**Kick-off: plate-loaded leg extension and prone leg curl machine**

Small commercial gyms and physiotherapy rooms want both leg exercises from one machine, using weight plates they already own. The user sits to extend the legs and lies face down to curl them. We plan to build 600 a year, at a works cost below 600 euros each.

**Users and exercise**
- Users weigh up to 140 kg.
- The load is up to 80 kg of plates, bored 50.4 to 51 mm and up to 450 mm across. Users also want to hook on elastic bands and to keep spare plates on the machine.
- With 80 kg loaded, the plates must give at least 90 N·m at the knee through the whole stroke.
- The stroke is at least 90 degrees in extension and 100 degrees in curl.
- The shin pad must adjust from 300 to 450 mm from the knee axis.
- The backrest must go from nearly upright to level with the seat, in steps of 15 degrees or less.

**Place and duty**
- At rest it must stand within 1.4 x 1.4 m of floor.
- It may weigh 90 kg at most without plates.
- It must pass an 800 mm doorway in pieces, and two fitters with hand tools must be able to put it together.
- It works indoors, with sweat and disinfectant, for 1,000 repetitions a day over ten years. Wear parts may be replaced.
- It will be tested to EN ISO 20957, parts 1 and 2.

**Our shop**
We weld and powder-coat steel tube. There is no money for press tools and only enough for a few simple moulds, so a mould has to earn its place at this volume.

The designer's answer:

**What the legs and the plates ask**

Gyms overload machines, so I design for a 160 kg user and 100 kg of plates, above the 140 and 80 asked. The hard requirement is 90 N·m at the knee everywhere in the stroke. It rules out the simplest layout, plates on the leg lever itself. A lever hanging 11 degrees off vertical has almost no moment: 80 kg at 0.16 m gives 126 N·m with the lever level but only 24 N·m at the start. Reaching 90 N·m there needs a 0.6 m radius, and then the level lever needs 470 N·m.

The plates therefore get their own arm, which works near level, and something must join it to the knee lever. A rod on a crank loses half its leverage at each end of a 120 degree turn. A rope on a round drum keeps the same leverage throughout, so I take the rope.

**One direction of turn for both exercises**

Seen from the side, a seated extension swings the lever from hanging to forward. A prone curl swings it from forward to up. Both turn the same way, so one drum and one rope serve both. Only the start angle differs. The leg arm swings freely on the drum shaft, and a sprung pin locks it into one of 15 holes in the drum, 15 degrees apart. A friction clamp would allow any angle, but it can slip under load.

**Sizing the drive**

The weight arm hangs 35 degrees below level at rest and carries the plates 400 mm from its axle. The rope pulls it at 360 mm. At the start the plates' lever is 328 mm and the rope's is 234 mm, so 100 kg pulls 981 x 328 / 234 = 1.38 kN, or about 1.5 kN with the arm's own weight. The rope's centre runs at 115.5 mm on the drum. With 80 kg that gives 127 N·m at the start and 108 N·m at the top.

With the weight of both arms I allow 200 N·m at the knee. That is 400 N at the roller on its longest setting, 499 mm, and about 770 N on the shortest, 262 mm. The short setting governs the steel. The roller's middle lies 560 mm from the drum shaft's shoulder, so the 30 mm journal carries about 170 MPa with the rope's pull included. I make the shaft of S355 and run it in sealed 6006 ball bearings. The crank's 25 mm stub axle carries more, about 220 MPa at 442 mm. Neither sum counts fatigue or the notch at the 1 mm shoulder fillets; that has to settle both diameters and steels before release.

The rope is 7 x 19 steel, 5 mm coated to 6, and breaks at 16 kN, more than ten times its pull. It turns over a nylon pulley of 98 mm pitch diameter. At its middle the guard's hood stands 3 mm off the pulley's rim, so the 6 mm rope cannot climb out there. At the drum a swaged ball sits behind a keyhole hook. At the weight arm a swaged ferrule pulls against the floor of a bored clamp, so no set screw carries the load. The clamp screws along a rod end to take up slack.

**Fitting different legs**

A telescopic leg arm would need sliding fits in painted tube. Instead the roller sits on a 140 mm crank at the end of the 360 mm leg arm, locked by a second pin in one of six holes, 30 degrees apart, which set it from 262 to 499 mm. A full ring of 12 holes would add one setting that leaves 3 mm between the hanging roller and the front post, where the plates could crush a hand, and five that put the roller into the bench.

The roller's core is a 50 x 3 aluminium tube. Under the 770 N of the shortest setting it sags 0.1 mm. A PVC core would sag 3 mm and rub on the bar, which is 2.5 mm away.

**From seat to flat bench**

The backrest hinges behind the seat, 80 mm above the beam's middle, which brings both pads level when it is lowered. A perforated arc of 208 mm radius passes through a slot in the beam, where a third pin locks it in ten positions, 10 degrees apart. Its stainless face takes the rubbing of the pin. The pin enters a socket beyond the arc and so works in double shear.

The sloping beam is 40 x 80 x 2.5 tube on two posts. With 1,570 N on the front seat bearer, 125 mm ahead of the post, it sees 196 N·m, or 25 MPa. Side handles serve the seated user and low handles the prone one.

**A base that comes apart**

A single welded frame would measure about 1.1 x 1.25 m and stand 0.85 m high at the pulley strut, so it would not pass the door on any side. I split it into four frames, each tube bolted to the side of the next through a flange with two M10 bolts. Each frame carries one rubber foot. The drive stands on the user's right, with the load sleeve outside it and storage sleeves on a post behind. Two headed pegs on the drive rail, under the load sleeve, take the bands.

**Making 600 a year**

The cost aim settles the processes. Five rectangular tube sections cover every frame and arm. They are sawn, drilled and coped, then welded in jigs and powder-coated. Walls of 2 to 4 mm hold the mass down.

- **Plate:** flanges, ears, discs and lugs are laser-cut, with 0.3 mm of play where a round is welded in. The drum's rim is a rolled strip.
- **Turned steel:** hubs, shafts, barrels and bosses. Bearing seats and threads are masked from the powder.
- **Pull pins:** turned from 42CrMo4 and zinc-plated.
- **Handles:** S355 tube from a CNC bender.
- **Plastics:** the pulley, roller bushes and plate sleeves are turned, because a mould would not pay. The few moulds go to the feet, buffer, roller covers and foams.
- **Pads:** routed plywood with moulded foam and a stapled vinyl-coated cover.

Bearings, the other plain bushes, rope with swaged ends, rod end, tube plugs, bumpers and screws are bought.

**Putting it together**

1. Bolt the front cross frame to the main frame, then add the drive frame, band anchor and rear cross frame.
2. Hang the weight arm on its axle.
3. Slide the drum into its housing, then fit the leg arm, start pin, roller crank and roller.
4. Fit the pulley and guard, connect the rope and take up its slack.
5. Pass the backrest's arc through the beam and fit the hinge bolt and pin.
6. Add handles, pads and plate sleeves.

**Check against the brief**

The model below still lacks the shock absorber, landing guard, swing stops and hinge cover named under the weak spots. All four hold up its release, and the mass given here leaves them out.

- **140 kg user:** not fully shown. The beam sees 25 MPa with 160 kg; the backrest, posts and welds have to be worked out, then tested.
- **80 kg of 450 mm plates:** met. The plates hang 62 mm off the floor.
- **90 N·m throughout:** met without the shock absorber, 108 N·m at the lowest point; what its push on the resting arm takes off the start has to be checked.
- **Stroke:** met, 120 degrees in both exercises.
- **Shin pad 300 to 450 mm:** met, 262 to 499 mm, but in steps of up to 71 mm.
- **Backrest:** met, 10 degree steps over 90 degrees.
- **Floor at rest:** met, 1,230 x 1,254 mm, or 1,230 x 1,317 mm with 450 mm plates stored.
- **Mass:** 80 kg by estimate, which leaves 10 kg for the four missing parts; to be weighed with them.
- **800 mm door:** met. The widest bare frame, the main one, is 220 mm across its seat bearers.
- **Two fitters with hand tools:** to be tested.
- **Bands and spare plates:** met, with two pegs and two 200 mm storage sleeves.
- **600 euros:** not costed; to be done before release, missing parts included.
- **Ten years' duty:** not shown. Fatigue of the shaft, stub axle and welds has to be calculated, then tested.
- **Sweat and disinfectant:** not shown. The bare pin springs and the blackened hinge bolt, shoulder screw and circlip need a rustproof finish; coats and covers are to be tested.
- **EN ISO 20957:** missed until the shock absorber, landing guard, swing stops and the gaps around the plates are worked out; then to be tested.

**Weak spots**

- There is no damper. The 35 mm horn under the load sleeve carries 42 MPa with 100 kg at rest and yields at about 8 g. It does not bear a free drop from full stroke; how hard a landing it bears has to be worked out from the buffer's give. A shock absorber must catch the arm ahead of the buffer, sized and drop-tested so that the horn survives that drop with 100 kg; it adds cost.
- The weight arm's landing on its buffer is an open pinch point, which the safety test must judge. A fixed guard must keep hands out of the arm's path to the buffer; its room beside the plates, and covers for the slots in which the horn and the rope end travel, have to be worked out. The plates also come within 29 mm of the band pegs and 50 mm of stored plates; these gaps must be guarded or widened too.
- A 65 mm gap stays between the lowered pads, with the hinge's steel 24 mm below their surface. It needs a soft cover that lets the backrest rise, which isn't in the model yet.
- With its pin out, the leg arm can swing until it meets the bench. Stops on the frame must end the swing just past the hanging start and the top of the curl. Their mounts have to be sized for the arm's fall from upright, about 60 J at the longest setting. The room for a hand has to be settled too: at the hanging start the roller is 38 mm from the beam's end at its shortest setting and 64 mm from the front post at its longest.

design.py (build123d, millimetres) builds the pieces and their assembly, and ends with product, the parts list, where each made piece names the folder of its shop programs. Part 1 of 3:

FILE: design.py
"""Plate-loaded leg extension and prone leg curl bench."""
from math import acos, asin, atan2, cos, degrees, radians, sin, sqrt, tan

from build123d import *


# Stock. A tube is (depth in the side view, width across the machine, wall).
RAIL, SQUARE, BEARER, CRANK, SPINE = (40, 80, 2.5), (60, 60, 3), (38, 38, 2), (30, 50, 4), (20, 100, 2)
HALF_RAIL, HALF_SQUARE = RAIL[1] / 2, SQUARE[0] / 2
PLATE, FLANGE_T, HEAVY, TRIM = 5, 6, 8, 3
VENT = 8  # for hollows that welding closes
PLUG_HEAD, PLUG_DEEP, PLUG_RIB, PLUG_SKIN = 5, 17, 1.2, 1.6
CUT_PLAY = 0.3  # a laser-cut hole over what is welded in it
STRETCH, STEEL_FIT, NYLON_FIT = 1, 0.02, 0.08  # interference of rubber and foam on a tube, and of press fits
END_PLAY, SLIDE_FIT = 0.3, 0.04  # at each thrust face; a shaft under its bush or standing bearing ring
PITCH = {3: 0.5, 5: 0.8, 6: 1, 8: 1.25, 10: 1.5, 12: 1.75, 18: 1.5}
TAP_DRILL = {3: 2.5, 5: 4.2, 6: 5, 8: 6.8, 10: 8.5, 12: 10.2, 18: 16.5}
BOLT_HOLE, PAD_HOLE, WASHER_T, PAD_WASHER_T, LOCK_WASHER_T = 11, 9, 2, 1.6, 2
CLOSE_HOLE = 10.5  # for M10
TRIM_HOLE, TRIM_SINK, THREAD_SINK, END_HOLE, END_SINK = 7, 11.2, 6, 9, 18  # for ISO 10642 M5 and M8

# Base: x = 0 under the seat, y = 0 under the drum
RAIL_Z, DRIVE_X, FRONT_Y, REAR_Y = 30, -580, 163, 945
RAIL_TOP = RAIL_Z + RAIL[0] / 2
JOINT = HALF_RAIL + FLANGE_T  # from a rail's middle to the tube that is flanged to it
DRIVE_END, MAIN_END, FRONT_END, REAR_END = -114, 1074, 193, -846  # the tube ends in the feet
FLANGE_L, FLANGE_W, FLANGE_R, FLANGE_BOLT, FLANGE_VENT = 160, RAIL[0], 8, 60, 20  # flush with the rail, whose whole wall lands on it
FOOT_W, FOOT_H, FOOT_L, FOOT_TOP, FOOT_DEEP, SOLE_H, SOLE_OUT = 90, 60, 75, 49, 45, 9, 3
BAND_BOLTS, BAND_PEGS, BAND_MARGIN = (430, 590), (299, 557), 20
STRIP_BOLTS = (FRONT_Y - FLANGE_BOLT, FRONT_Y + FLANGE_BOLT, *BAND_BOLTS)
PEG_L, PEG_HEAD = 108, 40
CRUSH_D, PAD_CRUSH_D, CRUSH_PLAY = 16, 12, 0.5  # tubes that screws clamp through
STORE_TOP, STORE_Z, STORE_BAR, STORE_L, STORE_RIM, STORE_RIM_L = 372, 324, 400, 200, 60, 6
SLEEVE_D, LOAD_L, LOAD_RIM, LOAD_RIM_L, LOAD_GAP = 50, 300, 70, 20, 10  # 50 mm for Olympic plates, bored 50.4 to 51
BAR_D, HORN_D, SLEEVE_PLAY, SLEEVE_MOUTH = 25, 35, 0.5, 4
HORN_BACK = HALF_SQUARE + 3
HORN_ROOT = HORN_BACK + HALF_SQUARE + LOAD_GAP  # where the sleeve starts on it
STORE_SCREW, LOAD_SCREW, KEY_HOLE, SPOT_D, SPOT_DEEP, KEY_TAP = 20, 10, 10.5, 11, 1.5, 13  # the head of an M6 screw, tight on the bar, keys each sleeve

# Bench: places run along the beam from its front end
BEAM_Y, BEAM_Z, BEAM_SLOPE, BEAM_L = 62, 558, 10, 863
BEAM_TOP = RAIL[0] / 2
FRONT_POST_Y, REAR_POST_Y = 270, 820
BEARERS, BEARER_L, SEAT_SCREW = (54, 314), 220, 75
SLOT_FROM, SLOT_TO, SLOT_W, BUMPER_AT = 545, 670, 25, 766
BUMPER_D, BUMPER_TIP, BUMPER_H, BUMPER_SEAT = 30, 25, 15, 4.2
RIVET_HOLE, RIVET_HEAD = 7, 1  # M5 rivet nut
HINGE_AT, HINGE_UP, HINGE_D, EYE_R, EAR_R, EAR_W = 413, 80, 22, 15, 16, 40  # lays the back pad level with the seat, and stays 24 under both
HINGE_TUBE, HINGE_BORE = 14, 10.2  # the bolt clamps this tube between the lugs
HINGE_SEAT, HINGE_BUSH_L, HINGE_BUSH_T = 16, 12, 1  # flanged bushes 14 x 16
HINGE_L = SPINE[1] - 2 * (HINGE_BUSH_T + END_PLAY)
SPINE_BACK = HINGE_UP - BEAM_TOP - RIVET_HEAD - BUMPER_H
SPINE_FRONT = SPINE_BACK - SPINE[0]
SPINE_FROM, SPINE_TO, LUG_L, BACK_SCREWS = 70, 485, 110, (125, 445)
ARC_R, ARC_W, ARC_TRIM_W, BACK_HOLES, BACK_STEP = 208, 56, 44, 10, 10
ARC_FOOT = 90  # spreads the arc's root over the tube's thin wall
BACK_SWING = (BACK_HOLES - 1) * BACK_STEP
ARC_PIN = -degrees(asin(HINGE_UP / ARC_R))
ARC_TIP = -degrees(asin((HINGE_UP + BEAM_TOP + (BUMPER_D + BUMPER_TIP) / 4) / ARC_R))
ARC_SCREWS = [ARC_PIN + BACK_STEP * k for k in (2.5, 5.5, 8.5)]
ARC_X = -(HEAVY + TRIM) / 2
BACK_PIN_AT = HINGE_AT + ARC_R * cos(radians(ARC_PIN))

# Pads
BOARD_T, BOARD_EDGE, COVER_T, WRAP = 18, 10, 1, 26
SEAT_T, SEAT_FRONT, SEAT_REAR, SEAT_W, SEAT_WAIST, SEAT_CORNER = 62, -56, 386, 450, 328, 80
SEAT_CURVE, NOSE_R, NOSE_L, NOSE_DROP, NOSE_CHIN = 0, 42, 44, 16, 28
BACK_T, BACK_W, BACK_L, BACK_FROM, BACK_CORNER, BACK_EDGE = 64, 324, 504, 38, 50, 22
TEE_HOLE, TEE_FLANGE, TEE_T, TEE_L = 10, 22, 1.5, 15
STAPLE_IN, STAPLE_PITCH = 17, 50

# Handles: each bend is (straight before it, turn, angle)
HANDLE_D, HANDLE_WALL, HANDLE_FLANGE, HANDLE_BOLT = 25, 2, 100, 35
LOW_Y, LOW_RISE, LOW_R, LOW_BENDS, LOW_TAIL = 742, 27, 60, [(55, 0, 80)], 250
SIDE_AT, SIDE_RISE, SIDE_R, SIDE_BENDS, SIDE_TAIL = 337, 30, 50, [(150, 0, 90), (50, 100, 30)], 212  # mirrored on the drive side
GRIP_D, GRIP_L, RING_D, COLLAR_L, CAP_L, CAP_DEEP = 32, 150, 33, 10, 20, 17
RING_BORE, RING_THREAD = HANDLE_D + 0.5, 3

# Drive: x places are measured from the seat's middle
AXIS_Z, ROPE_X, LEG_X, STROKE = 750, -520, -462, 120
HUB_D, HUB_BORE, HUB_L, ARM_HUB_L = 62, 46, 90, RAIL[1] - 2 * TRIM
MAIN_D, MAIN_SHOULDER, MAIN_BEARING, MAIN_BEARING_W = 30, 36, 55, 13  # the drum shaft, in 6006 ball bearings
SHAFT_D, SHOULDER_D, BEARING_D, BEARING_W = 25, 32, 52, 15  # the other axles; the weight arm's is in 6205 ball bearings
SHOULDER_R, JOURNAL_FIT = 1, 0.015  # the corner that those bearings clear; g6
AXLE_L = RAIL[1] + 2 * HEAVY - 1  # short of the clevis, so that its screws clamp plates, spacers and inner rings
JOURNAL = HUB_L + END_PLAY  # so that the end screws never squeeze the bearings
SHAFT_FROM, SHAFT_TO = DRIVE_X + HUB_L / 2 - JOURNAL, LEG_X - HUB_L / 2 + JOURNAL
END_DISC_D, END_DISC_T, END_DISC_EDGE = 60, 9, 4
SHAFT_TAP, AXLE_TAP, EYE_TAP, KNOB_TAP = 16, 21, 20, 19  # thread depths
DRUM_D, RIM_W, RIM_SPAN, DRUM_HOLE_R, DRUM_HOLES, DRUM_STEP = 225, 30, 315, 81, 15, 15
DISC_R = DRUM_D / 2 - TRIM
INDEX_L, INDEX_W = 15, 12
HOOK_ANGLE, HOOK_L, HOOK_HOLE, HOOK_HOLE_AT, HOOK_SLOT, HOOK_ENTRY, HOOK_ENTRY_AT = -30, 36, 8, 8, 6.5, 15, 22.5  # keyhole
STOP_R, STOP_D, STOP_OUT, STOP_RING, STOP_RING_L = 56, 20, 14, 30, 11
LUG_W, LUG_T, LUG_OUT = 15, 16, 12
LEG_ANGLE, LEG_L, LEG_TAIL = -79, 360, 40
DIAL_D, DIAL_HOLE_R, DIAL_HOLES, DIAL_STEP, DIAL_SCREW_R, DIAL_EYE = 136, 51, 6, 30, 59, 50  # holes only where the hanging roller clears the bench
DIAL_X = LEG_X + HALF_SQUARE
PIVOT_D, PIVOT_L, PIVOT_X = 40, 76, -497
BUSH_D, BUSH_L, BUSH_RIM, BUSH_T = 32, 20, 39, 3.5  # flanged bushes 25 x 32
STUB_X, STUB_L, STUB_HEAD = PIVOT_X - BUSH_T - END_PLAY, PIVOT_L + 2 * (BUSH_T + END_PLAY), 75
CRANK_ANGLE, CRANK_L, CRANK_X = 7, 140, -382
AXLE_D, AXLE_WALL, AXLE_FROM, AXLE_NUT_L, AXLE_COLLAR = 38, 2.5, -407, 15, 50
ROLLER_X, ROLLER_D, ROLLER_L, ROLLER_EDGE = 25, 128, 495, 10
CORE_D, CORE_WALL, CORE_SEAT, CORE_OUT, LINER_L, LINER_BORE = 50, 3, 45, 3, 25, 39
CORE_L = ROLLER_L + 2 * CORE_OUT
DISH_D, DISH_T, LINER_RIM, ROLLER_WASHER, ROLLER_WASHER_T = 106, 2.5, 56, 54, 8
ROLLER_HALF = ROLLER_L / 2 + CORE_OUT + 2 * DISH_T + 1  # to the collar and to the end washer
AXLE_TO = ROLLER_X + ROLLER_HALF

# Weight arm, pulley and rope
ARM_Y, ARM_Z, ARM_ANGLE, ARM_L, STOP_AT, EYE_AT = 66, 517, -35, 503, 450, 360
HORN_AT = 400  # 450 mm plates stay 62 off the floor, 50 from stored ones and 29 from the band pegs
CLEVIS_W, BOSS_D = 64, 22
BUFFER_L, BUFFER_W, BUFFER_T = 90, 70, 15
BUFFER_SCREW, BUFFER_SEAT, BUFFER_HOLE, BUFFER_SINK = 18, 6, 6.6, 14  # for M6
BRACE_Z, BRACE_SLOPE = 296, 20
STRUT_Z, STRUT_ANGLE, PULLEY_AT, STRUT_L = 618, 50, 250, 273
PULLEY_D, PULLEY_W, PULLEY_PITCH, PULLEY_RECESS, PULLEY_WEB, PULLEY_GROOVE, PULLEY_LIP = 108, 22, 49, 76, 19.5, 8, 30  # lip
SMALL_BORE, SMALL_D, SMALL_W = 17, 40, 12  # 6203 bearing: a full sleeve loads it with 4.5 kN
CLIP_D, CLIP_SLOT, CLIP_T = 42.5, 1.85, 1.75  # DIN 472 circlip 40
SPIGOT_L = SMALL_W - 0.5  # so that the screw clamps the inner ring
GUARD_X, GUARD_TOP, GUARD_TAB, GUARD_REACH, WINDOW_IN, WINDOW_OUT, SPOKE_W = 14, 60, 50, 27, 20, 39, 18  # its hood is a folded tab
ROPE_D, ROPE_BALL = 6, 14  # 7 x 19 steel rope of 5 mm under its coat, 16 kN; 100 kg of plates pull it with 1.5 kN, a full sleeve of 160 kg with 2.3
LIFT, SWIVEL = 49, 23.8  # how far the rope turns the weight arm and its clamp in a full stroke
ROPE_R = (DRUM_D + ROPE_D) / 2
FERRULE_D, FERRULE_L = 10, 20  # swaged on the rope's stripped end
CLAMP_D, CLAMP_L, CLAMP_DEEP, CLAMP_TAP, CLAMP_BORE, CLAMP_MOUTH = 20, 53, 48, 26, 6.5, 8.5
CLAMP_FLATS, CLAMP_FLATS_L, CLAMP_SCREWS = 17, 8, (33, 42)
EYE_BORE, EYE_L, EYE_BALL, EYE_D, EYE_W, EYE_STUD, EYE_THREAD = 12, 16, 22.2, 32, 12, 54, 33  # M12 male rod end, ISO 12240-4 K
CLAMP_FROM, JAM_T = 35, 6  # screwed along the stud, the clamp takes up or lets out 7 of rope
EYE_X = ROPE_X - EYE_L / 2
BOSS_FROM = DRIVE_X - HALF_SQUARE - 3

# Pull pins: places run from the tip
LONG_PIN, SHORT_PIN, PIN_TIP, PIN_BODY, PIN_STEM, PIN_THREAD, PULL = 137, 112, 11, 16, 9.8, 16, 22
PIN_PLAY = 0.2
BARREL_D, BARREL_L, BACK_BARREL_D, BARREL_GAP, SOCKET_OUT = 25, 100, 30, 7.5, 20
NUT_THREAD, NUT_L, NUT_HEAD, NUT_FLATS, NUT_BORE = 18, 10, 6, 22, 10
RELIEF_W, PIN_RELIEF, NUT_RELIEF = 2.5, 6.2, 15.7  # thread reliefs
KNOB_D, KNOB_NECK, KNOB_L, KNOB_HEAD = 32, 19, 32, 6
SPRING_D, SPRING_WIRE, SPRING_L, SPRING_FREE, SPRING_COILS = 14.5, 1.2, 40, 57, 9
PIN_OUT = NUT_HEAD + PIN_THREAD  # from the barrel's mouth to the pin's end
UPPER_TIP_X, LOWER_TIP_X, BACK_TIP_X = ROPE_X - HEAVY / 2 - 3, DIAL_X + 1, -14
BACK_BARREL_TO = BACK_TIP_X + SHORT_PIN - PIN_OUT

LOW_END, CUT = (Align.CENTER, Align.CENTER, Align.MIN), Mode.SUBTRACT
FLIP = Rot(180, 0, 0)

# Frames in the side view: local x and y lie in it, local z is the machine's x.
SIDE = Plane.YZ.location
BEAM = SIDE * Pos(BEAM_Y, BEAM_Z) * Rot(Z=-BEAM_SLOPE)
HINGE = BEAM * Pos(HINGE_AT, HINGE_UP)
DRUM = SIDE * Pos(0, AXIS_Z)
LEG = DRUM * Rot(Z=LEG_ANGLE)
CARRIER = LEG * Pos(LEG_L, 0) * Rot(Z=CRANK_ANGLE)
ROLLER = CARRIER * Pos(CRANK_L, 0, ROLLER_X)
ARM = SIDE * Pos(ARM_Y, ARM_Z, DRIVE_X) * Rot(Z=ARM_ANGLE)
STOP = ARM * Pos(STOP_AT, -HALF_SQUARE - BUFFER_T - FLANGE_T) * Rot(X=-90)
STRUT = SIDE * Pos(RAIL[0] / 2, STRUT_Z, DRIVE_X) * Rot(Z=STRUT_ANGLE)
PULLEY = STRUT * Pos(PULLEY_AT, 0, ROPE_X - DRIVE_X) * Rot(Z=-STRUT_ANGLE)
EYE = ARM * Pos(EYE_AT, 0, ROPE_X - DRIVE_X) * Rot(Z=-ARM_ANGLE)
FALL, CLIMB = PULLEY.position - EYE.position, PULLEY.position - (DRUM * Pos(Z=ROPE_X)).position
FALL_ANGLE = degrees(atan2(FALL.Z, FALL.Y) - asin(PULLEY_PITCH / FALL.length))
LEAVE_ANGLE = degrees(atan2(CLIMB.Z, CLIMB.Y) - acos((ROPE_R + PULLEY_PITCH) / CLIMB.length))
CLAMP = EYE * Rot(Z=FALL_ANGLE) * Rot(Y=90) * Rot(Z=90)  # z runs up the rope, y toward the seat


# Features that many pieces share

def tube(size, length, start=0, end=0):
    """A rectangular tube along x, with its ends mitred about z."""
    w, h, wall = size
    with BuildPart() as stock:
        with BuildSketch(Plane.YZ.offset(-w)):
            RectangleRounded(w, h, 2 * wall)
            RectangleRounded(w - 2 * wall, h - 2 * wall, wall, mode=CUT)
        extrude(amount=length + 2 * w)
        split(bisect_by=Plane((0, 0, 0), z_dir=(1, -tan(radians(start)), 0)), keep=Keep.TOP)
        split(bisect_by=Plane((length, 0, 0), z_dir=(1, -tan(radians(end)), 0)), keep=Keep.BOTTOM)
    return stock.part


def rod(d, z0, z1, mode=Mode.ADD):
    with Locations((0, 0, z0)):
        Cylinder(d / 2, z1 - z0, align=LOW_END, mode=mode)


def pipe(d, bore, length):
    with BuildPart() as stock:
        rod(d, 0, length)
        rod(bore, 0, length, CUT)
    return stock.part


def holes(d, *places):
    with Locations(*places):
        Hole(d / 2)


def vent(x, face):
    """A hole in the wall at y = face, which lets the welding gas out."""
    with Locations(Pos(x, face) * Rot(X=90)):
        Cylinder(VENT / 2, VENT, mode=CUT)


def blind(d, depth, mouth):
    """A drilled hole with its point, down the z axis of mouth."""
    point = 0.3 * d
    with Locations(mouth * FLIP):
        rod(d, 0, depth, CUT)
        with Locations((0, 0, depth)):
            Cone(d / 2, 0, point, align=LOW_END, mode=CUT)


def tapped(d, depth, mouth):
    blind(TAP_DRILL[d], depth + 3 * PITCH[d], mouth)
    with Locations(mouth):
        rod(d, -depth, 0, CUT)


def rims(part, d, *levels):
    """The circular edges of diameter d at those heights."""
    return [e for e in part.edges().filter_by(GeomType.CIRCLE) if abs(2 * e.radius - d) < 0.01 and any(abs(e.arc_center.Z - z) < 0.01 for z in levels)]


def cope(d, size):
    """How far from a round's axis a coped tube ends, keeping a land on its side walls."""
    return sqrt((d / 2) ** 2 - (size[0] / 2 - size[2] / 2) ** 2)


def polar(r, angle):
    return r * cos(radians(angle)), r * sin(radians(angle))


def index_holes(r, first, step, count):
    with PolarLocations(r, count, first, step * count):
        SlotOverall(INDEX_L, INDEX_W, mode=CUT)


def trim_holes(places):
    with Locations(*[(*p, TRIM) for p in places]):
        CounterSinkHole(TRIM_HOLE / 2, TRIM_SINK / 2, counter_sink_angle=90)


def trim_threads(places, top):
    with Locations(*[(*p, top) for p in places]):
        CounterSinkHole(2.5, THREAD_SINK / 2, counter_sink_angle=90)


# Base

def make_main_rail():
    start = FRONT_Y + JOINT
    with BuildPart() as rail:
        add(tube(RAIL, MAIN_END - start))
        holes(BOLT_HOLE, *[(y + k * b - start, 0) for y, b in ((LOW_Y, HANDLE_BOLT), (REAR_Y, FLANGE_BOLT)) for k in (-1, 1)])
    return rail.part


def make_drive_rail():
    with BuildPart() as rail:
        add(tube(RAIL, REAR_Y - JOINT - DRIVE_END))
        holes(BOLT_HOLE, *[(y - DRIVE_END, 0) for y in STRIP_BOLTS])
        with Locations(*[(y - DRIVE_END, 0) for y in BAND_BOLTS]):
            rod(CRUSH_D + CRUSH_PLAY, -HALF_RAIL, 0, CUT)
    return rail.part


def make_crush_tube():
    """Keeps the rail from being drawn in where a nut bears on its bare wall."""
    return pipe(CRUSH_D, BOLT_HOLE, RAIL[1] - RAIL[2])


def cross_tube(length):
    with BuildPart() as rail:
        add(tube(RAIL, length))
        holes(BOLT_HOLE, *[(-DRIVE_X - JOINT + k * FLANGE_BOLT, 0) for k in (-1, 1)])
    return rail.part


def make_front_cross_tube():
    return cross_tube(FRONT_END - DRIVE_X - JOINT)


def make_rear_cross_tube():
    return cross_tube(-JOINT - REAR_END)


def bolt_plate(length, bolt, vented):
    with BuildPart() as plate:
        with BuildSketch():
            RectangleRounded(length, FLANGE_W, FLANGE_R)
        extrude(amount=FLANGE_T)
        holes(BOLT_HOLE, (-bolt, 0), (bolt, 0))
        if vented:
            holes(FLANGE_VENT, (0, 0))
    return plate.part


def make_flange():
    return bolt_plate(FLANGE_L, FLANGE_BOLT, True)


def make_backing_plate():
    return bolt_plate(FLANGE_L, FLANGE_BOLT, False)


def make_handle_flange():
    return bolt_plate(HANDLE_FLANGE, HANDLE_BOLT, True)


def make_foot():
    """The tube comes in along x; the floor is z = 0."""
    with BuildPart() as foot:
        with BuildSketch(Plane.XZ):
            Polygon((0, 0), (FOOT_L, 0), (FOOT_L, SOLE_H), (FOOT_TOP, FOOT_H), (0, FOOT_H), align=None)
        extrude(amount=FOOT_W / 2, both=True)
        fillet([e for e in foot.edges() if e.center().Z > 0 and e.center().X > 0 and e.center().Z != SOLE_H], SOLE_OUT)
        with BuildSketch() as sole:
            Rectangle(FOOT_L + SOLE_OUT, FOOT_W + 2 * SOLE_OUT, align=(Align.MIN, Align.CENTER))
            fillet(sole.vertices().group_by(Axis.X)[-1], SOLE_OUT)
        extrude(amount=SOLE_H)
        with BuildSketch(Plane.YZ), Locations((0, RAIL_Z)):
            RectangleRounded(RAIL[1] - STRETCH, RAIL[0] - STRETCH, 2 * RAIL[2] - STRETCH / 2)
        extrude(amount=FOOT_DEEP, mode=CUT)
    return foot.part


def make_band_strip():
    with BuildPart() as strip:
        with BuildSketch(), Locations(((STRIP_BOLTS[0] + STRIP_BOLTS[-1]) / 2, 0)):
            RectangleRounded(STRIP_BOLTS[-1] - STRIP_BOLTS[0] + 2 * BAND_MARGIN, FLANGE_W, FLANGE_R)
        extrude(amount=FLANGE_T)
        holes(BOLT_HOLE, *[(y, 0) for y in STRIP_BOLTS])
        holes(VENT, *[(y, 0) for y in BAND_PEGS])
    return strip.part


def make_band_peg():
    return pipe(HANDLE_D, HANDLE_D - 2 * HANDLE_WALL, PEG_L)


def make_peg_head():
    with BuildPart() as head:
        rod(PEG_HEAD, 0, PLATE)
    return head.part


def make_storage_post():
    with BuildPart() as post:
        add(tube(SQUARE, STORE_TOP - RAIL_TOP))
        holes(BAR_D, (STORE_Z - RAIL_TOP, 0))
    return post.part


def across(z, r=0):
    """A place r off the z axis that faces out along x."""
    return Pos(Z=z) * Rot(Y=90) * Pos(Z=r)


STORE_THREADS = [across(STORE_BAR / 2 + k * (HALF_SQUARE + STORE_SCREW), BAR_D / 2) for k in (-1, 1)]
HORN_THREADS = [across(HORN_ROOT + LOAD_SCREW, HORN_D / 2)]


def plate_bar(d, length, threads):
    with BuildPart() as bar:
        rod(d, 0, length)
        for mouth in threads:
            tapped(6, KEY_TAP, mouth * Pos(Z=-SPOT_DEEP))
        with Locations(*threads):
            rod(SPOT_D, -SPOT_DEEP, 0, CUT)
    return bar.part


def make_storage_bar():
    return plate_bar(BAR_D, STORE_BAR, STORE_THREADS)

def plate_sleeve(length, rim, rim_l, nose, bar, deep, screw_at):
    with BuildPart() as sleeve:
        rod(rim, 0, rim_l)
        rod(SLEEVE_D, rim_l, rim_l + length)
        fillet(rims(sleeve, SLEEVE_D, rim_l + length), nose)
        chamfer(rims(sleeve, rim, 0, rim_l), 1)
        rod(bar + SLEEVE_PLAY, 0, deep, CUT)
        chamfer(rims(sleeve, bar + SLEEVE_PLAY, 0), SLEEVE_MOUTH)  # clears the weld
        with Locations(across(screw_at)):
            rod(KEY_HOLE, 0, rim, CUT)
    return sleeve.part


def make_storage_sleeve():
    return plate_sleeve(STORE_L, STORE_RIM, STORE_RIM_L, 3, BAR_D, STORE_BAR / 2 - HALF_SQUARE + 2, STORE_SCREW)


def make_load_sleeve():
    return plate_sleeve(LOAD_L, LOAD_RIM, LOAD_RIM_L, 20, HORN_D, LOAD_L, LOAD_SCREW)

# Bench

def bench_post(y):
    under_beam = BEAM_Z - (y - BEAM_Y) * tan(radians(BEAM_SLOPE)) - BEAM_TOP / cos(radians(BEAM_SLOPE))
    with BuildPart() as post:
        add(tube(SQUARE, under_beam - RAIL_TOP, end=BEAM_SLOPE))
        vent(2 * VENT, -HALF_SQUARE)
    return post.part


def make_front_post():
    return bench_post(FRONT_POST_Y)


def make_rear_post():
    return bench_post(REAR_POST_Y)


def make_beam():
    with BuildPart() as beam:
        add(tube(RAIL, BEAM_L))
        with BuildSketch(Plane.XZ), Locations(((SLOT_FROM + SLOT_TO) / 2, 0)):
            SlotOverall(SLOT_TO - SLOT_FROM, SLOT_W)
        extrude(amount=BEAM_TOP, both=True, mode=CUT)
        holes(BOLT_HOLE, (SIDE_AT - HANDLE_BOLT, 0), (SIDE_AT + HANDLE_BOLT, 0))
        holes(BARREL_D, (BACK_PIN_AT, 0))
        with Locations(Pos(BUMPER_AT, 0) * Rot(X=-90)):
            rod(RIVET_HOLE, 0, BEAM_TOP, CUT)
    return beam.part


def screw_holes(*places):
    """For a pad screw; its crush tube goes in through the wall on the z side."""
    holes(PAD_HOLE, *places)
    with Locations(*places):
        rod(PAD_CRUSH_D + CRUSH_PLAY, 0, SPINE[0], CUT)


def make_bearer():
    with BuildPart() as bearer:
        add(tube(BEARER, BEARER_L))
        screw_holes(*[(BEARER_L / 2 + k * SEAT_SCREW, 0) for k in (-1, 1)])
    return bearer.part


def make_seat_crush_tube():
    return pipe(PAD_CRUSH_D, PAD_HOLE, BEARER[0] - BEARER[2])


def make_back_crush_tube():
    return pipe(PAD_CRUSH_D, PAD_HOLE, SPINE[0] - SPINE[2])


def make_hinge_ear():
    with BuildPart() as ear:
        with BuildSketch():
            Polygon((-EAR_W / 2, -HINGE_UP - BEAM_TOP + PLATE), (EAR_W / 2, -HINGE_UP - BEAM_TOP + PLATE), (EAR_W / 2, -EAR_W), (EAR_R, 0), (-EAR_R, 0), (-EAR_W / 2, -EAR_W), align=None)
            Circle(EAR_R)
        extrude(amount=PLATE)
        holes(HINGE_D + CUT_PLAY, (0, 0))
    return ear.part


def make_hinge_sleeve():
    return pipe(HINGE_D, HINGE_SEAT, HINGE_L)


def make_hinge_tube():
    return pipe(HINGE_TUBE, HINGE_BORE, SPINE[1])


def make_back_tube():
    with BuildPart() as spine:
        add(tube(SPINE, SPINE_TO - SPINE_FROM))
        screw_holes(*[Pos(v - SPINE_FROM, 0) * Rot(X=90) for v in BACK_SCREWS])
    return spine.part


def make_hinge_lug():
    front = SPINE_FRONT + 3 * COVER_T
    back = front + 2 * EYE_R
    with BuildPart() as lug:
        with BuildSketch() as outline:
            Polygon((0, -EYE_R), (back, -EYE_R), (back, LUG_L), (front, LUG_L), (front, EYE_R), (0, EYE_R), align=None)
            fillet(outline.vertices().sort_by_distance((back, -EYE_R, 0))[0], 2 * EYE_R)
            fillet(outline.vertices().sort_by_distance((front, EYE_R, 0))[0], PLATE)
            Circle(EYE_R)
        extrude(amount=PLATE)
        holes(CLOSE_HOLE, (0, 0))
    return lug.part


def square_plate(side, corner, thickness):
    with BuildPart() as plate:
        with BuildSketch():
            RectangleRounded(side, side, corner)
        extrude(amount=thickness)
    return plate.part


def make_arc_foot():
    return square_plate(ARC_FOOT, FLANGE_R, PLATE)


def arc_plate(width, thickness, short):
    """A band about the hinge, from its round tip to its foot on the backrest's tube."""
    with BuildPart() as plate:
        with BuildSketch():
            SlotArc(Edge.make_circle(ARC_R, start_angle=ARC_TIP, end_angle=90), width)
            split(bisect_by=Plane.YZ.offset(SPINE_BACK + PLATE + short))
            index_holes(ARC_R, ARC_PIN, BACK_STEP, BACK_HOLES)
        extrude(amount=thickness)
    return plate.part


def make_back_arc():
    with BuildPart() as arc:
        add(arc_plate(ARC_W, HEAVY, 0))
        trim_threads([polar(ARC_R, a) for a in (ARC_TIP, *ARC_SCREWS)], HEAVY)
    return arc.part


def make_arc_trim():
    with BuildPart() as trim:
        add(arc_plate(ARC_TRIM_W, TRIM, HEAVY))
        trim_holes([polar(ARC_R, a) for a in ARC_SCREWS])
        holes(5.5, polar(ARC_R, ARC_TIP))
    return trim.part


# Pads: the board's underside is z = 0

SEAT_NUTS = [(s, k * SEAT_SCREW) for s in BEARERS for k in (-1, 1)]
BACK_NUTS = [(v, 0) for v in BACK_SCREWS]


def seat_outline(inset):
    wide, waist, rear, corner = SEAT_W / 2 - inset, SEAT_WAIST / 2 - inset, SEAT_REAR - inset, SEAT_CORNER - inset
    with BuildSketch() as outline:
        with BuildLine():
            nose = Polyline((SEAT_FRONT - 1, 0), (SEAT_FRONT - 1, wide), (SEAT_CURVE, wide))
            hip = TangentArc(nose @ 1, ((SEAT_CURVE + rear - corner) / 2, (wide + waist) / 2), tangent=(1, 0))
            flank = TangentArc(hip @ 1, (rear - corner, waist), tangent=hip % 1)
            turn = JernArc(flank @ 1, (1, 0), corner, -90)
            Line(turn @ 1, (rear, 0))
            mirror(about=Plane.XZ)
        make_face()
    return outline.sketch


def seat_shape(inset):
    front, top, chin, step = SEAT_FRONT + inset, SEAT_T - inset, -NOSE_DROP + inset, SEAT_FRONT + NOSE_L - inset
    with BuildPart() as pad:
        with BuildSketch(Plane.XZ) as profile:
            Polygon((front, chin), (step, chin), (step, inset - COVER_T), (SEAT_REAR + 1, inset - COVER_T), (SEAT_REAR + 1, top), (front, top), align=None)
            fillet(profile.vertices().sort_by_distance((front, top, 0))[0], NOSE_R - inset)
            fillet(profile.vertices().sort_by_distance((front, chin, 0))[0], NOSE_CHIN - inset)
        extrude(amount=SEAT_W, both=True)
        extrude(seat_outline(inset), amount=2 * SEAT_T, both=True, mode=Mode.INTERSECT)
        upper, lower = pad.faces().sort_by(Axis.Z)[-1], pad.faces().filter_by(Axis.Z).sort_by(Axis.Z)[1]
        fillet([e for e in upper.edges() + lower.edges() if e.center().X > step + 1], BOARD_EDGE + COVER_T - inset)
    return pad.part


def back_outline(inset):
    with BuildSketch() as outline:
        with Locations((BACK_FROM + BACK_L / 2, 0)):
            RectangleRounded(BACK_L - 2 * inset, BACK_W - 2 * inset, BACK_CORNER - inset)
    return outline.sketch


def back_shape(inset):
    with BuildPart() as pad:
        extrude(Pos(Z=inset - COVER_T) * back_outline(inset), amount=BACK_T + COVER_T - 2 * inset)
        fillet(pad.edges().group_by(Axis.Z)[-1], BACK_EDGE - inset)
        fillet(pad.edges().group_by(Axis.Z)[0], BOARD_EDGE + COVER_T - inset)
    return pad.part


def board(outline, nuts):
    with BuildPart() as panel:
        extrude(outline, amount=BOARD_T, dir=(0, 0, 1))
        fillet([e for e in panel.edges().group_by(Axis.Z)[0] if e.center().X > 0], BOARD_EDGE)
        holes(TEE_HOLE, *nuts)
    return panel.part


def seat_board_outline(inset):
    with BuildSketch() as outline:
        add(seat_outline(inset))
        split(bisect_by=Plane.YZ.offset(SEAT_FRONT + NOSE_L + inset - 2 * COVER_T))
    return outline.sketch


def make_seat_board():
    return board(seat_board_outline(COVER_T), SEAT_NUTS)


def make_back_board():
    return board(back_outline(COVER_T), BACK_NUTS)


def make_seat_foam():
    with BuildPart() as foam:
        add(seat_shape(COVER_T))
        with Locations((SEAT_FRONT + NOSE_L - COVER_T, 0, BOARD_T)):
            Box(2 * SEAT_REAR, 2 * SEAT_W, SEAT_T, align=(Align.MIN, Align.CENTER, Align.MAX), mode=CUT)
    return foam.part


def make_back_foam():
    with BuildPart() as foam:
        add(back_shape(COVER_T))
        split(bisect_by=Plane.XY.offset(BOARD_T))
    return foam.part


def seat_panel(keep):
    """The cover's two panels meet in a seam behind the nose."""
    with BuildPart() as cover:
        add(seat_shape(0))
        add(seat_shape(COVER_T), mode=CUT)
        extrude(seat_board_outline(WRAP), amount=COVER_T, dir=(0, 0, -1), mode=CUT)
        split(bisect_by=Plane.YZ.offset(SEAT_FRONT + NOSE_L), keep=keep)
    return cover.part


def make_seat_cover():
    return seat_panel(Keep.TOP)


def make_nose_cover():
    return seat_panel(Keep.BOTTOM)


def make_back_cover():
    with BuildPart() as cover:
        add(back_shape(0))
        add(back_shape(COVER_T), mode=CUT)
        extrude(back_outline(WRAP), amount=-COVER_T, mode=CUT)
    return cover.part


# Handles

def handle_path(bends, radius, tail, hand=1):
    """The frames at each end of the straights; the tube leaves along z and first bends toward x."""
    frames = [Location()]
    for feed, turn, angle in bends:
        frames.append(frames[-1] * Pos(Z=feed) * Rot(Z=hand * turn))
        frames.append(frames[-1] * Pos(X=radius) * Rot(Y=angle) * Pos(X=-radius))
    return frames + [frames[-1] * Pos(Z=tail)]


def handle(frames):
    with BuildPart() as bent:
        with BuildLine():
            for k, (a, b) in enumerate(zip(frames, frames[1:])):
                TangentArc(a.position, b.position, tangent=Plane(a).z_dir) if k % 2 else Line(a.position, b.position)
        with BuildSketch():
            Circle(HANDLE_D / 2)
            Circle(HANDLE_D / 2 - HANDLE_WALL, mode=CUT)
        sweep()
    return bent.part


LOW_PATH = handle_path(LOW_BENDS, LOW_R, LOW_TAIL)
LEFT_PATH, RIGHT_PATH = (handle_path(SIDE_BENDS, SIDE_R, SIDE_TAIL, hand) for hand in (1, -1))
RING_SCREWS = [Rot(Z=a) * Rot(Y=90) for a in (90, 180)]


def make_low_handle():
    return handle(LOW_PATH)


def make_left_handle():
    return handle(LEFT_PATH)


def make_right_handle():
    return handle(RIGHT_PATH)


def make_grip():
    return pipe(GRIP_D, HANDLE_D - STRETCH, GRIP_L)


def grip_ring(length, deep):
    with BuildPart() as ring:
        rod(RING_D, 0, length)
        chamfer(rims(ring, RING_D, 0, length), 0.5)
        rod(RING_BORE, 0, deep, CUT)
        with Locations(*[Pos(Z=length / 2) * screw for screw in RING_SCREWS]):
            rod(RING_THREAD, RING_BORE / 2 - 1, RING_D, CUT)
    return ring.part


def make_grip_collar():
    return grip_ring(COLLAR_L, COLLAR_L)


def make_grip_cap():
    return grip_ring(CAP_L, CAP_DEEP)


# Drive frame

def make_drive_post():
    axis = AXIS_Z - RAIL_TOP
    with BuildPart() as post:
        add(tube(RAIL, axis - cope(HUB_D, RAIL)))
        holes(HUB_D, (axis, 0))
        holes(STOP_D, (axis - STOP_R, 0))
        vent(2 * VENT, -RAIL[0] / 2)
    return post.part


def hub(length, bearing, width):
    seat = bearing - STEEL_FIT  # N7
    with BuildPart() as housing:
        add(pipe(HUB_D, HUB_BORE, length))
        rod(seat, 0, width, CUT)
        rod(seat, length - width, length, CUT)
        chamfer(rims(housing, HUB_D, 0, length) + rims(housing, seat, 0, length), 1)
    return housing.part


def make_hub():
    return hub(HUB_L, MAIN_BEARING, MAIN_BEARING_W)


def make_arm_hub():
    return hub(ARM_HUB_L, BEARING_D, BEARING_W)


def make_stop_peg():
    with BuildPart() as peg:
        rod(STOP_D, 0, RAIL[1] + STOP_OUT)
    return peg.part


def make_stop_ring():
    return pipe(STOP_RING, STOP_D - STRETCH, STOP_RING_L)


def make_strut():
    with BuildPart() as strut:
        add(tube(SQUARE, STRUT_L, start=STRUT_ANGLE))
        holes(BOSS_D, (PULLEY_AT, 0))
        vent(4 * VENT, -HALF_SQUARE)
    return strut.part


def make_strut_cap():
    return square_plate(SQUARE[0], 2 * SQUARE[2], TRIM)


def make_clevis_plate():
    with BuildPart() as plate:
        with BuildSketch():
            Rectangle(ARM_Y + RAIL[0] / 2 - 2 * RAIL[2], CLEVIS_W, align=(Align.MAX, Align.CENTER))
            Circle(CLEVIS_W / 2)
        extrude(amount=HEAVY)
        holes(SHAFT_D, (0, 0))
    return plate.part


def make_brace():
    with BuildPart() as brace:
        add(tube(SQUARE, (STOP.position.Y - HALF_SQUARE - RAIL[0] / 2) / cos(radians(BRACE_SLOPE)), -BRACE_SLOPE, -BRACE_SLOPE))
        vent(4 * VENT, -HALF_SQUARE)
    return brace.part


def make_stop_post():
    with BuildPart() as post:
        add(tube(SQUARE, STOP.position.Z - RAIL_TOP, end=-ARM_ANGLE))
        vent(STOP.position.Z - RAIL_TOP + VENT, HALF_SQUARE)
    return post.part


BUFFER_SCREWS = [(k * BUFFER_SCREW, 0) for k in (-1, 1)]


def make_stop_plate():
    with BuildPart() as plate:
        with BuildSketch():
            RectangleRounded(BUFFER_L, BUFFER_W, FLANGE_R)
        extrude(amount=FLANGE_T)
        holes(6, *BUFFER_SCREWS)
    return plate.part


def make_buffer():
    with BuildPart() as pad:
        with BuildSketch():
            RectangleRounded(BUFFER_L, BUFFER_W, FLANGE_R)
        extrude(amount=BUFFER_T)
        fillet(pad.edges().group_by(Axis.Z)[-1], 2)
        with Locations(*[(*p, BUFFER_T) for p in BUFFER_SCREWS]):
            CounterBoreHole(BUFFER_HOLE / 2, BUFFER_SINK / 2, BUFFER_T - BUFFER_SEAT)
    return pad.part


# Drum

def make_drum_shaft():
    length = SHAFT_TO - SHAFT_FROM
    with BuildPart() as shaft:
        rod(MAIN_D - JOURNAL_FIT, 0, length)
        rod(MAIN_SHOULDER, JOURNAL, length - JOURNAL)
        fillet(rims(shaft, MAIN_D - JOURNAL_FIT, JOURNAL, length - JOURNAL), SHOULDER_R)
        chamfer(rims(shaft, MAIN_D - JOURNAL_FIT, 0, length), 1)
        tapped(8, SHAFT_TAP, FLIP)
        tapped(8, SHAFT_TAP, Pos(Z=length))
    return shaft.part


def make_drum_disc():
    with BuildPart() as disc:
        with BuildSketch():
            Circle(DISC_R)
            index_holes(DRUM_HOLE_R, LEG_ANGLE - (DRUM_HOLES - 1) * DRUM_STEP, DRUM_STEP, DRUM_HOLES)
            with Locations((-(STOP_RING + HEAVY) / 2, -STOP_R)):
                Rectangle(HEAVY + CUT_PLAY, LUG_W + CUT_PLAY, mode=CUT)
        extrude(amount=HEAVY)
        holes(MAIN_SHOULDER + CUT_PLAY, (0, 0))
    return disc.part


def make_drum_rim():
    with BuildPart() as rim:
        with BuildSketch(Plane.XZ), Locations((DISC_R + TRIM / 2, 0)):
            Rectangle(TRIM, RIM_W)
        revolve(axis=Axis.Z, revolution_arc=RIM_SPAN)
    return rim.part


def make_rope_hook():
    """The rope's ball goes in at the keyhole's wide end and seats in the small one."""
    with BuildPart() as hook:
        with BuildSketch() as outline:
            Rectangle(HOOK_L, RIM_W, align=(Align.MIN, Align.CENTER))
            fillet(outline.vertices().group_by(Axis.X)[-1], PLATE)
            with Locations((HOOK_HOLE_AT, 0)):
                Circle(HOOK_HOLE / 2, mode=CUT)
                Rectangle(HOOK_ENTRY_AT - HOOK_HOLE_AT, HOOK_SLOT, align=(Align.MIN, Align.CENTER), mode=CUT)
            with Locations((HOOK_ENTRY_AT, 0)):
                Circle(HOOK_ENTRY / 2, mode=CUT)
        extrude(amount=FLANGE_T)
    return hook.part


def lug(tenon):
    """Stands out from the drum's disc along x, and strikes with its face at y = 0."""
    with BuildPart() as block:
        with BuildSketch():
            Rectangle(LUG_OUT, LUG_T, align=(Align.MIN, Align.MIN))
            if tenon:
                Rectangle(tenon, tenon, align=(Align.MAX, Align.MIN))
        extrude(amount=LUG_W)
    return block.part


def make_rest_lug():
    return lug(HEAVY)


def make_end_lug():
    return lug(0)


def make_end_disc():
    with BuildPart() as disc:
        rod(MAIN_SHOULDER, 0, 1)
        rod(END_DISC_D, 1, END_DISC_T)
        chamfer(rims(disc, END_DISC_D, END_DISC_T), END_DISC_EDGE)
        with Locations((0, 0, END_DISC_T)):
            CounterSinkHole(END_HOLE / 2, END_SINK / 2, counter_sink_angle=90)
    return disc.part


# Leg arm, carrier and roller

DIAL_SCREWS = [polar(DIAL_SCREW_R, a - DIAL_STEP / 2) for a in (0, 120, 240)]


def make_leg_tube():
    start = cope(HUB_D, SQUARE)
    with BuildPart() as arm:
        add(tube(SQUARE, LEG_L + LEG_TAIL - start))
        holes(HUB_D, (-start, 0))
        holes(BARREL_D, (DRUM_HOLE_R - start, 0))
        holes(PIVOT_D, (LEG_L - start, 0))
    return arm.part


def make_pivot_sleeve():
    with BuildPart() as sleeve:
        add(pipe(PIVOT_D, BUSH_D, PIVOT_L))
        chamfer(sleeve.edges().filter_by(GeomType.CIRCLE), 0.5)
    return sleeve.part


def dial(thickness, eye):
    with BuildPart() as disc:
        with BuildSketch():
            Circle(DIAL_D / 2)
            index_holes(DIAL_HOLE_R, -(DIAL_HOLES - 1) * DIAL_STEP, DIAL_STEP, DIAL_HOLES)
        extrude(amount=thickness)
        holes(eye, (0, 0))
    return disc.part


def make_index_plate():
    with BuildPart() as plate:
        add(dial(HEAVY, PIVOT_D + CUT_PLAY))
        trim_threads(DIAL_SCREWS, HEAVY)
    return plate.part


def make_face_disc():
    with BuildPart() as disc:
        add(dial(TRIM, DIAL_EYE))
        trim_holes(DIAL_SCREWS)
    return disc.part


def make_stub_axle():
    with BuildPart() as stub:
        rod(SHAFT_D - SLIDE_FIT, 0, STUB_L)
        rod(SHOULDER_D, STUB_L, STUB_L + STUB_HEAD)
        fillet(rims(stub, SHAFT_D - SLIDE_FIT, STUB_L), SHOULDER_R)
        chamfer(rims(stub, SHAFT_D - SLIDE_FIT, 0) + rims(stub, SHOULDER_D, STUB_L + STUB_HEAD), 1)
        tapped(10, AXLE_TAP, FLIP)
    return stub.part

def make_crank():
    start = cope(SHOULDER_D, CRANK)
    with BuildPart() as crank:
        add(tube(CRANK, CRANK_L - start - cope(AXLE_D, CRANK)))
        holes(SHOULDER_D, (-start, 0))
        holes(AXLE_D, (CRANK_L - start, 0))
        holes(BARREL_D, (DIAL_HOLE_R - start, 0))
        vent(CRANK_L * 0.7, CRANK[0] / 2 - 1)
    return crank.part


def make_roller_bar():
    return pipe(AXLE_D, AXLE_D - 2 * AXLE_WALL, AXLE_TO - AXLE_FROM)


def make_bar_collar():
    return pipe(AXLE_COLLAR, AXLE_D + CUT_PLAY, PLATE)


def make_bar_nut():
    return pipe(AXLE_D - 2 * AXLE_WALL - 0.4, 8, AXLE_NUT_L)


def make_roller_core():
    with BuildPart() as core:
        add(pipe(CORE_D, CORE_D - 2 * CORE_WALL, CORE_L))
        rod(CORE_SEAT, 0, LINER_L, CUT)
        rod(CORE_SEAT, CORE_L - LINER_L, CORE_L, CUT)
    return core.part


def make_roller_foam():
    with BuildPart() as foam:
        add(pipe(ROLLER_D, CORE_D, ROLLER_L))
        fillet(rims(foam, ROLLER_D, 0, ROLLER_L), ROLLER_EDGE)
    return foam.part

def make_roller_cover():
    """A shallow dish: its edge lies on the foam at z = 0, its middle on the core."""
    eye, flat, edge = CORE_SEAT / 2 + 0.2, LINER_RIM / 2 + 1, DISH_D / 2
    with BuildPart() as dish:
        with BuildSketch(Plane.XZ):
            Polygon((eye, CORE_OUT), (flat, CORE_OUT), (edge - 3, 0), (edge, 0), (edge, DISH_T), (flat, CORE_OUT + DISH_T), (eye, CORE_OUT + DISH_T), align=None)
        revolve(axis=Axis.Z)
    return dish.part


def make_roller_bush():
    with BuildPart() as liner:
        rod(CORE_SEAT + NYLON_FIT, -LINER_L, 0)
        rod(LINER_RIM, 0, DISH_T)
        chamfer(liner.edges().group_by(Axis.Z)[0], 1)
        holes(LINER_BORE, (0, 0))
    return liner.part


def make_roller_washer():
    with BuildPart() as disc:
        rod(ROLLER_WASHER, 0, ROLLER_WASHER_T)
        chamfer(rims(disc, ROLLER_WASHER, 0, ROLLER_WASHER_T), 1)
        with Locations((0, 0, ROLLER_WASHER_T)):
            CounterSinkHole(END_HOLE / 2, END_SINK / 2, counter_sink_angle=90)
    return disc.part


# Weight arm and pulley

def make_weight_tube():
    start = cope(HUB_D, SQUARE)
    with BuildPart() as arm:
        add(tube(SQUARE, ARM_L - start))
        holes(HUB_D, (-start, 0))
        holes(BOSS_D, (EYE_AT - start, 0))
        holes(HORN_D, (HORN_AT - start, 0))
    return arm.part


def make_horn():
    return plate_bar(HORN_D, HORN_ROOT + LOAD_L - 2, HORN_THREADS)


def make_rope_boss():
    with BuildPart() as boss:
        rod(BOSS_D, 0, EYE_X - BOSS_FROM)
        chamfer(boss.edges().filter_by(GeomType.CIRCLE), 0.5)
        tapped(10, EYE_TAP, Pos(Z=EYE_X - BOSS_FROM))
    return boss.part


def make_pulley_boss():
    shoulder = ROPE_X - SMALL_W / 2 - BOSS_FROM
    with BuildPart() as boss:
        rod(BOSS_D, 0, shoulder)
        rod(SMALL_BORE - SLIDE_FIT, shoulder, shoulder + SPIGOT_L)
        chamfer(rims(boss, BOSS_D, 0) + rims(boss, SMALL_BORE - SLIDE_FIT, shoulder + SPIGOT_L), 0.5)
        tapped(10, AXLE_TAP, Pos(Z=shoulder + SPIGOT_L))
    return boss.part


def make_arm_axle():
    with BuildPart() as axle:
        rod(SHAFT_D - SLIDE_FIT, 0, AXLE_L)
        chamfer(axle.edges().filter_by(GeomType.CIRCLE), 1)
        tapped(10, AXLE_TAP, FLIP)
        tapped(10, AXLE_TAP, Pos(Z=AXLE_L))
    return axle.part


def make_axle_spacer():
    return pipe(SHOULDER_D, SHAFT_D + 0.5, TRIM)


def make_bearing_spacer():
    """Carries the axle screws' clamp from one inner ring to the other."""
    return pipe(SHOULDER_D, SHAFT_D + 1, ARM_HUB_L - 2 * BEARING_W)


def make_pulley():
    with BuildPart() as wheel:
        rod(PULLEY_D, -PULLEY_W / 2, PULLEY_W / 2)
        chamfer(wheel.edges().filter_by(GeomType.CIRCLE), 1)
        with BuildSketch(Plane.XZ), Locations((PULLEY_PITCH + 10, 0)):
            SlotOverall(20 + ROPE_D, PULLEY_GROOVE)
        revolve(axis=Axis.Z, mode=CUT)
        rod(PULLEY_RECESS, PULLEY_WEB - PULLEY_W / 2, PULLEY_W, CUT)
        rod(SMALL_D - NYLON_FIT, -PULLEY_W, SMALL_W / 2, CUT)
        rod(CLIP_D, -SMALL_W / 2 - CLIP_SLOT, -SMALL_W / 2, CUT)
        holes(PULLEY_LIP, (0, 0))
    return wheel.part


def make_pulley_spacer():
    return pipe(BOSS_D, CLOSE_HOLE, GUARD_X - SMALL_W / 2)


def guard_blank(top):
    """The guard's face, with its tab running up to top."""
    with BuildSketch() as windows:
        Circle(WINDOW_OUT)
        Circle(WINDOW_IN, mode=CUT)
        with PolarLocations(WINDOW_OUT / 2, 3, 90):
            Rectangle(WINDOW_OUT + 2, SPOKE_W, mode=CUT)
        fillet(windows.vertices(), TRIM)
    with BuildSketch() as blank:
        Circle(PULLEY_D / 2 - 1)
        Rectangle(GUARD_TAB, top, align=(Align.CENTER, Align.MIN))
        add(windows.sketch, mode=CUT)
        Circle(CLOSE_HOLE / 2, mode=CUT)
    return blank.sketch


def make_pulley_guard():
    """The face lies on z = 0; the tab folds down over the pulley."""
    start = GUARD_TOP - 2 * TRIM
    with BuildPart() as guard:
        extrude(guard_blank(start), amount=TRIM)
        revolve(guard.faces().sort_by(Axis.Y)[-1], Axis((0, start, -TRIM), (-1, 0, 0)), 90)
        extrude(guard.faces().sort_by(Axis.Z)[0], amount=GUARD_REACH - TRIM)
    return guard.part


def make_rope_clamp():
    """The rope's ferrule pulls against the floor of the bore; the set screws keep it there when the rope is slack."""
    with BuildPart() as clamp:
        rod(CLAMP_D, 0, CLAMP_L)
        chamfer(rims(clamp, CLAMP_D, 0, CLAMP_L), 1)
        rod(TAP_DRILL[12], 0, CLAMP_DEEP, CUT)
        rod(12, 0, CLAMP_TAP, CUT)
        with Locations((0, 0, CLAMP_L)):
            CounterSinkHole(CLAMP_BORE / 2, CLAMP_MOUTH / 2, counter_sink_angle=90)
        with Locations(*[(k * (CLAMP_FLATS + CLAMP_D) / 2, 0, CLAMP_L - CLAMP_FLATS_L) for k in (-1, 1)]):
            Box(CLAMP_D, CLAMP_D, CLAMP_FLATS_L, align=LOW_END, mode=CUT)
        with Locations(*[Pos(Z=z) * Rot(X=-90) for z in CLAMP_SCREWS]):
            rod(6, 0, CLAMP_D, CUT)
    return clamp.part


# Pull pins

def pull_pin(length, tip):
    knob = length - PIN_THREAD
    nut = knob - NUT_HEAD - NUT_L
    with BuildPart() as pin:
        rod(PIN_TIP, 0, nut - PULL)  # its far end meets the guide nut when the pin is pulled
        rod(PIN_BODY - PIN_PLAY, tip, nut - SPRING_L)
        rod(PIN_STEM, nut - PULL, knob)
        rod(PIN_RELIEF, knob, knob + RELIEF_W)
        rod(8, knob + RELIEF_W, length)
        chamfer(rims(pin, PIN_TIP, 0) + rims(pin, 8, length), 1)
        fillet(rims(pin, PIN_TIP, tip, nut - SPRING_L), 0.5)
    return pin.part


def make_long_pin():
    return pull_pin(LONG_PIN, 12)


def make_short_pin():
    return pull_pin(SHORT_PIN, PULL + 1)


def barrel(length, head=0):
    with BuildPart() as body:
        rod(BARREL_D, 0, length)
        if head:
            rod(BACK_BARREL_D, length - head, length)
        rod(PIN_BODY, 0, length, CUT)
        rod(TAP_DRILL[NUT_THREAD], length - NUT_L - 8, length, CUT)
        rod(NUT_THREAD, length - NUT_L - 3, length, CUT)
    return body.part


def make_long_barrel():
    return barrel(BARREL_L)


def make_short_barrel():
    return barrel(BACK_BARREL_TO - BARREL_GAP, BACK_BARREL_TO - HALF_RAIL)


def make_pin_socket():
    """Takes the backrest pin's tip beyond the arc, so that the pin is in double shear."""
    inside = HALF_RAIL - BARREL_GAP
    with BuildPart() as socket:
        rod(BARREL_D, 0, inside)
        rod(BACK_BARREL_D, inside, inside + SOCKET_OUT)
        holes(INDEX_W, (0, 0))
    return socket.part


def make_guide_nut():
    with BuildPart() as nut:
        rod(NUT_THREAD, -NUT_L, -RELIEF_W)
        rod(NUT_RELIEF, -RELIEF_W, 0)
        rod(BARREL_D, 0, NUT_HEAD)
        chamfer(rims(nut, NUT_THREAD, -NUT_L) + rims(nut, BARREL_D, NUT_HEAD), 1)
        Box(NUT_FLATS, 2 * BARREL_D, 4 * NUT_L, mode=Mode.INTERSECT)
        holes(NUT_BORE, (0, 0))
    return nut.part


def make_knob():
    with BuildPart() as knob:
        rod(KNOB_NECK, 0, KNOB_L - KNOB_HEAD)
        rod(KNOB_D, KNOB_L - KNOB_HEAD, KNOB_L)
        fillet(rims(knob, KNOB_NECK, KNOB_L - KNOB_HEAD), 4)
        chamfer(rims(knob, KNOB_D, KNOB_L - KNOB_HEAD, KNOB_L) + rims(knob, KNOB_NECK, 0), 1)
        tapped(8, KNOB_TAP, FLIP)
    return knob.part


def make_pin_spring():
    return pipe(SPRING_D, SPRING_D - 2 * SPRING_WIRE, SPRING_L)


# Bought parts

def hex_socket(across, top, deep):
    return Pos(Z=top) * extrude(RegularPolygon(across / 2, 6, major_radius=False), amount=-deep)


KEY = {5: hex_socket(3, 0, 1.6), 6: hex_socket(4, 0, 2.1), 8: hex_socket(5, 0, 2.6), 10: hex_socket(6, 0, 3.3)}


def make_button_screw(d, length):
    r, high = {5: (4.75, 2.75), 6: (5.25, 3.3), 8: (7, 4.4), 10: (8.75, 5.5)}[d]
    with BuildPart() as screw:
        with BuildSketch(Plane.XZ):
            with BuildLine():
                Polyline((0.4 * r, high), (0, high), (0, 0), (r, 0), (r, 0.15 * high))
                ThreePointArc((r, 0.15 * high), (0.76 * r, 0.66 * high), (0.4 * r, high))
            make_face()
        revolve(axis=Axis.Z)
        rod(d, -length, 0)
        add(Pos(Z=high) * KEY[d], mode=CUT)
    return screw.part


def make_countersunk_screw(d, length):
    with BuildPart() as screw:
        Cone(d / 2, 1.12 * d, 0.62 * d, align=(Align.CENTER, Align.CENTER, Align.MAX))
        rod(d, -length, 0)
        add(KEY[d], mode=CUT)
    return screw.part


def make_cap_screw():
    with BuildPart() as screw:
        rod(10, 0, 6)
        rod(6, -10, 0)
        with BuildSketch(Plane.XY.offset(6)):
            RegularPolygon(2.5, 6, major_radius=False)
        extrude(amount=-3.3, mode=CUT)
    return screw.part


def make_set_screw(d, length):
    with BuildPart() as screw:
        rod(d, -length, 0)
        chamfer(rims(screw, d, -length), min(0.6, 0.12 * d))
        with BuildSketch():
            RegularPolygon(d / 4, 6, major_radius=False)
        extrude(amount=-0.39 * length, mode=CUT)
    return screw.part


def make_shoulder_screw():
    with BuildPart() as screw:
        rod(10, -16, -3)
        rod(7.9, -3, 0)
        rod(EYE_BORE - SLIDE_FIT, 0, EYE_L)
        rod(18, EYE_L, EYE_L + 8)
        add(Pos(Z=EYE_L + 8) * KEY[10], mode=CUT)
    return screw.part


def make_jam_nut():
    with BuildPart() as nut:
        with BuildSketch():
            RegularPolygon(9, 6, major_radius=False)
        extrude(amount=JAM_T)
        holes(12, (0, 0))
    return nut.part


def make_rod_end_body():
    """The stud runs up z, the ball's bore along y."""
    with BuildPart() as body:
        Cylinder(EYE_D / 2, EYE_W, rotation=(90, 0, 0))
        fillet(body.edges().filter_by(GeomType.CIRCLE), 2)
        rod(12, EYE_D / 2 - 3, EYE_STUD)
        chamfer(rims(body, 12, EYE_STUD), 1)
        Sphere(EYE_BALL / 2 + 0.03, mode=CUT)
    return body.part
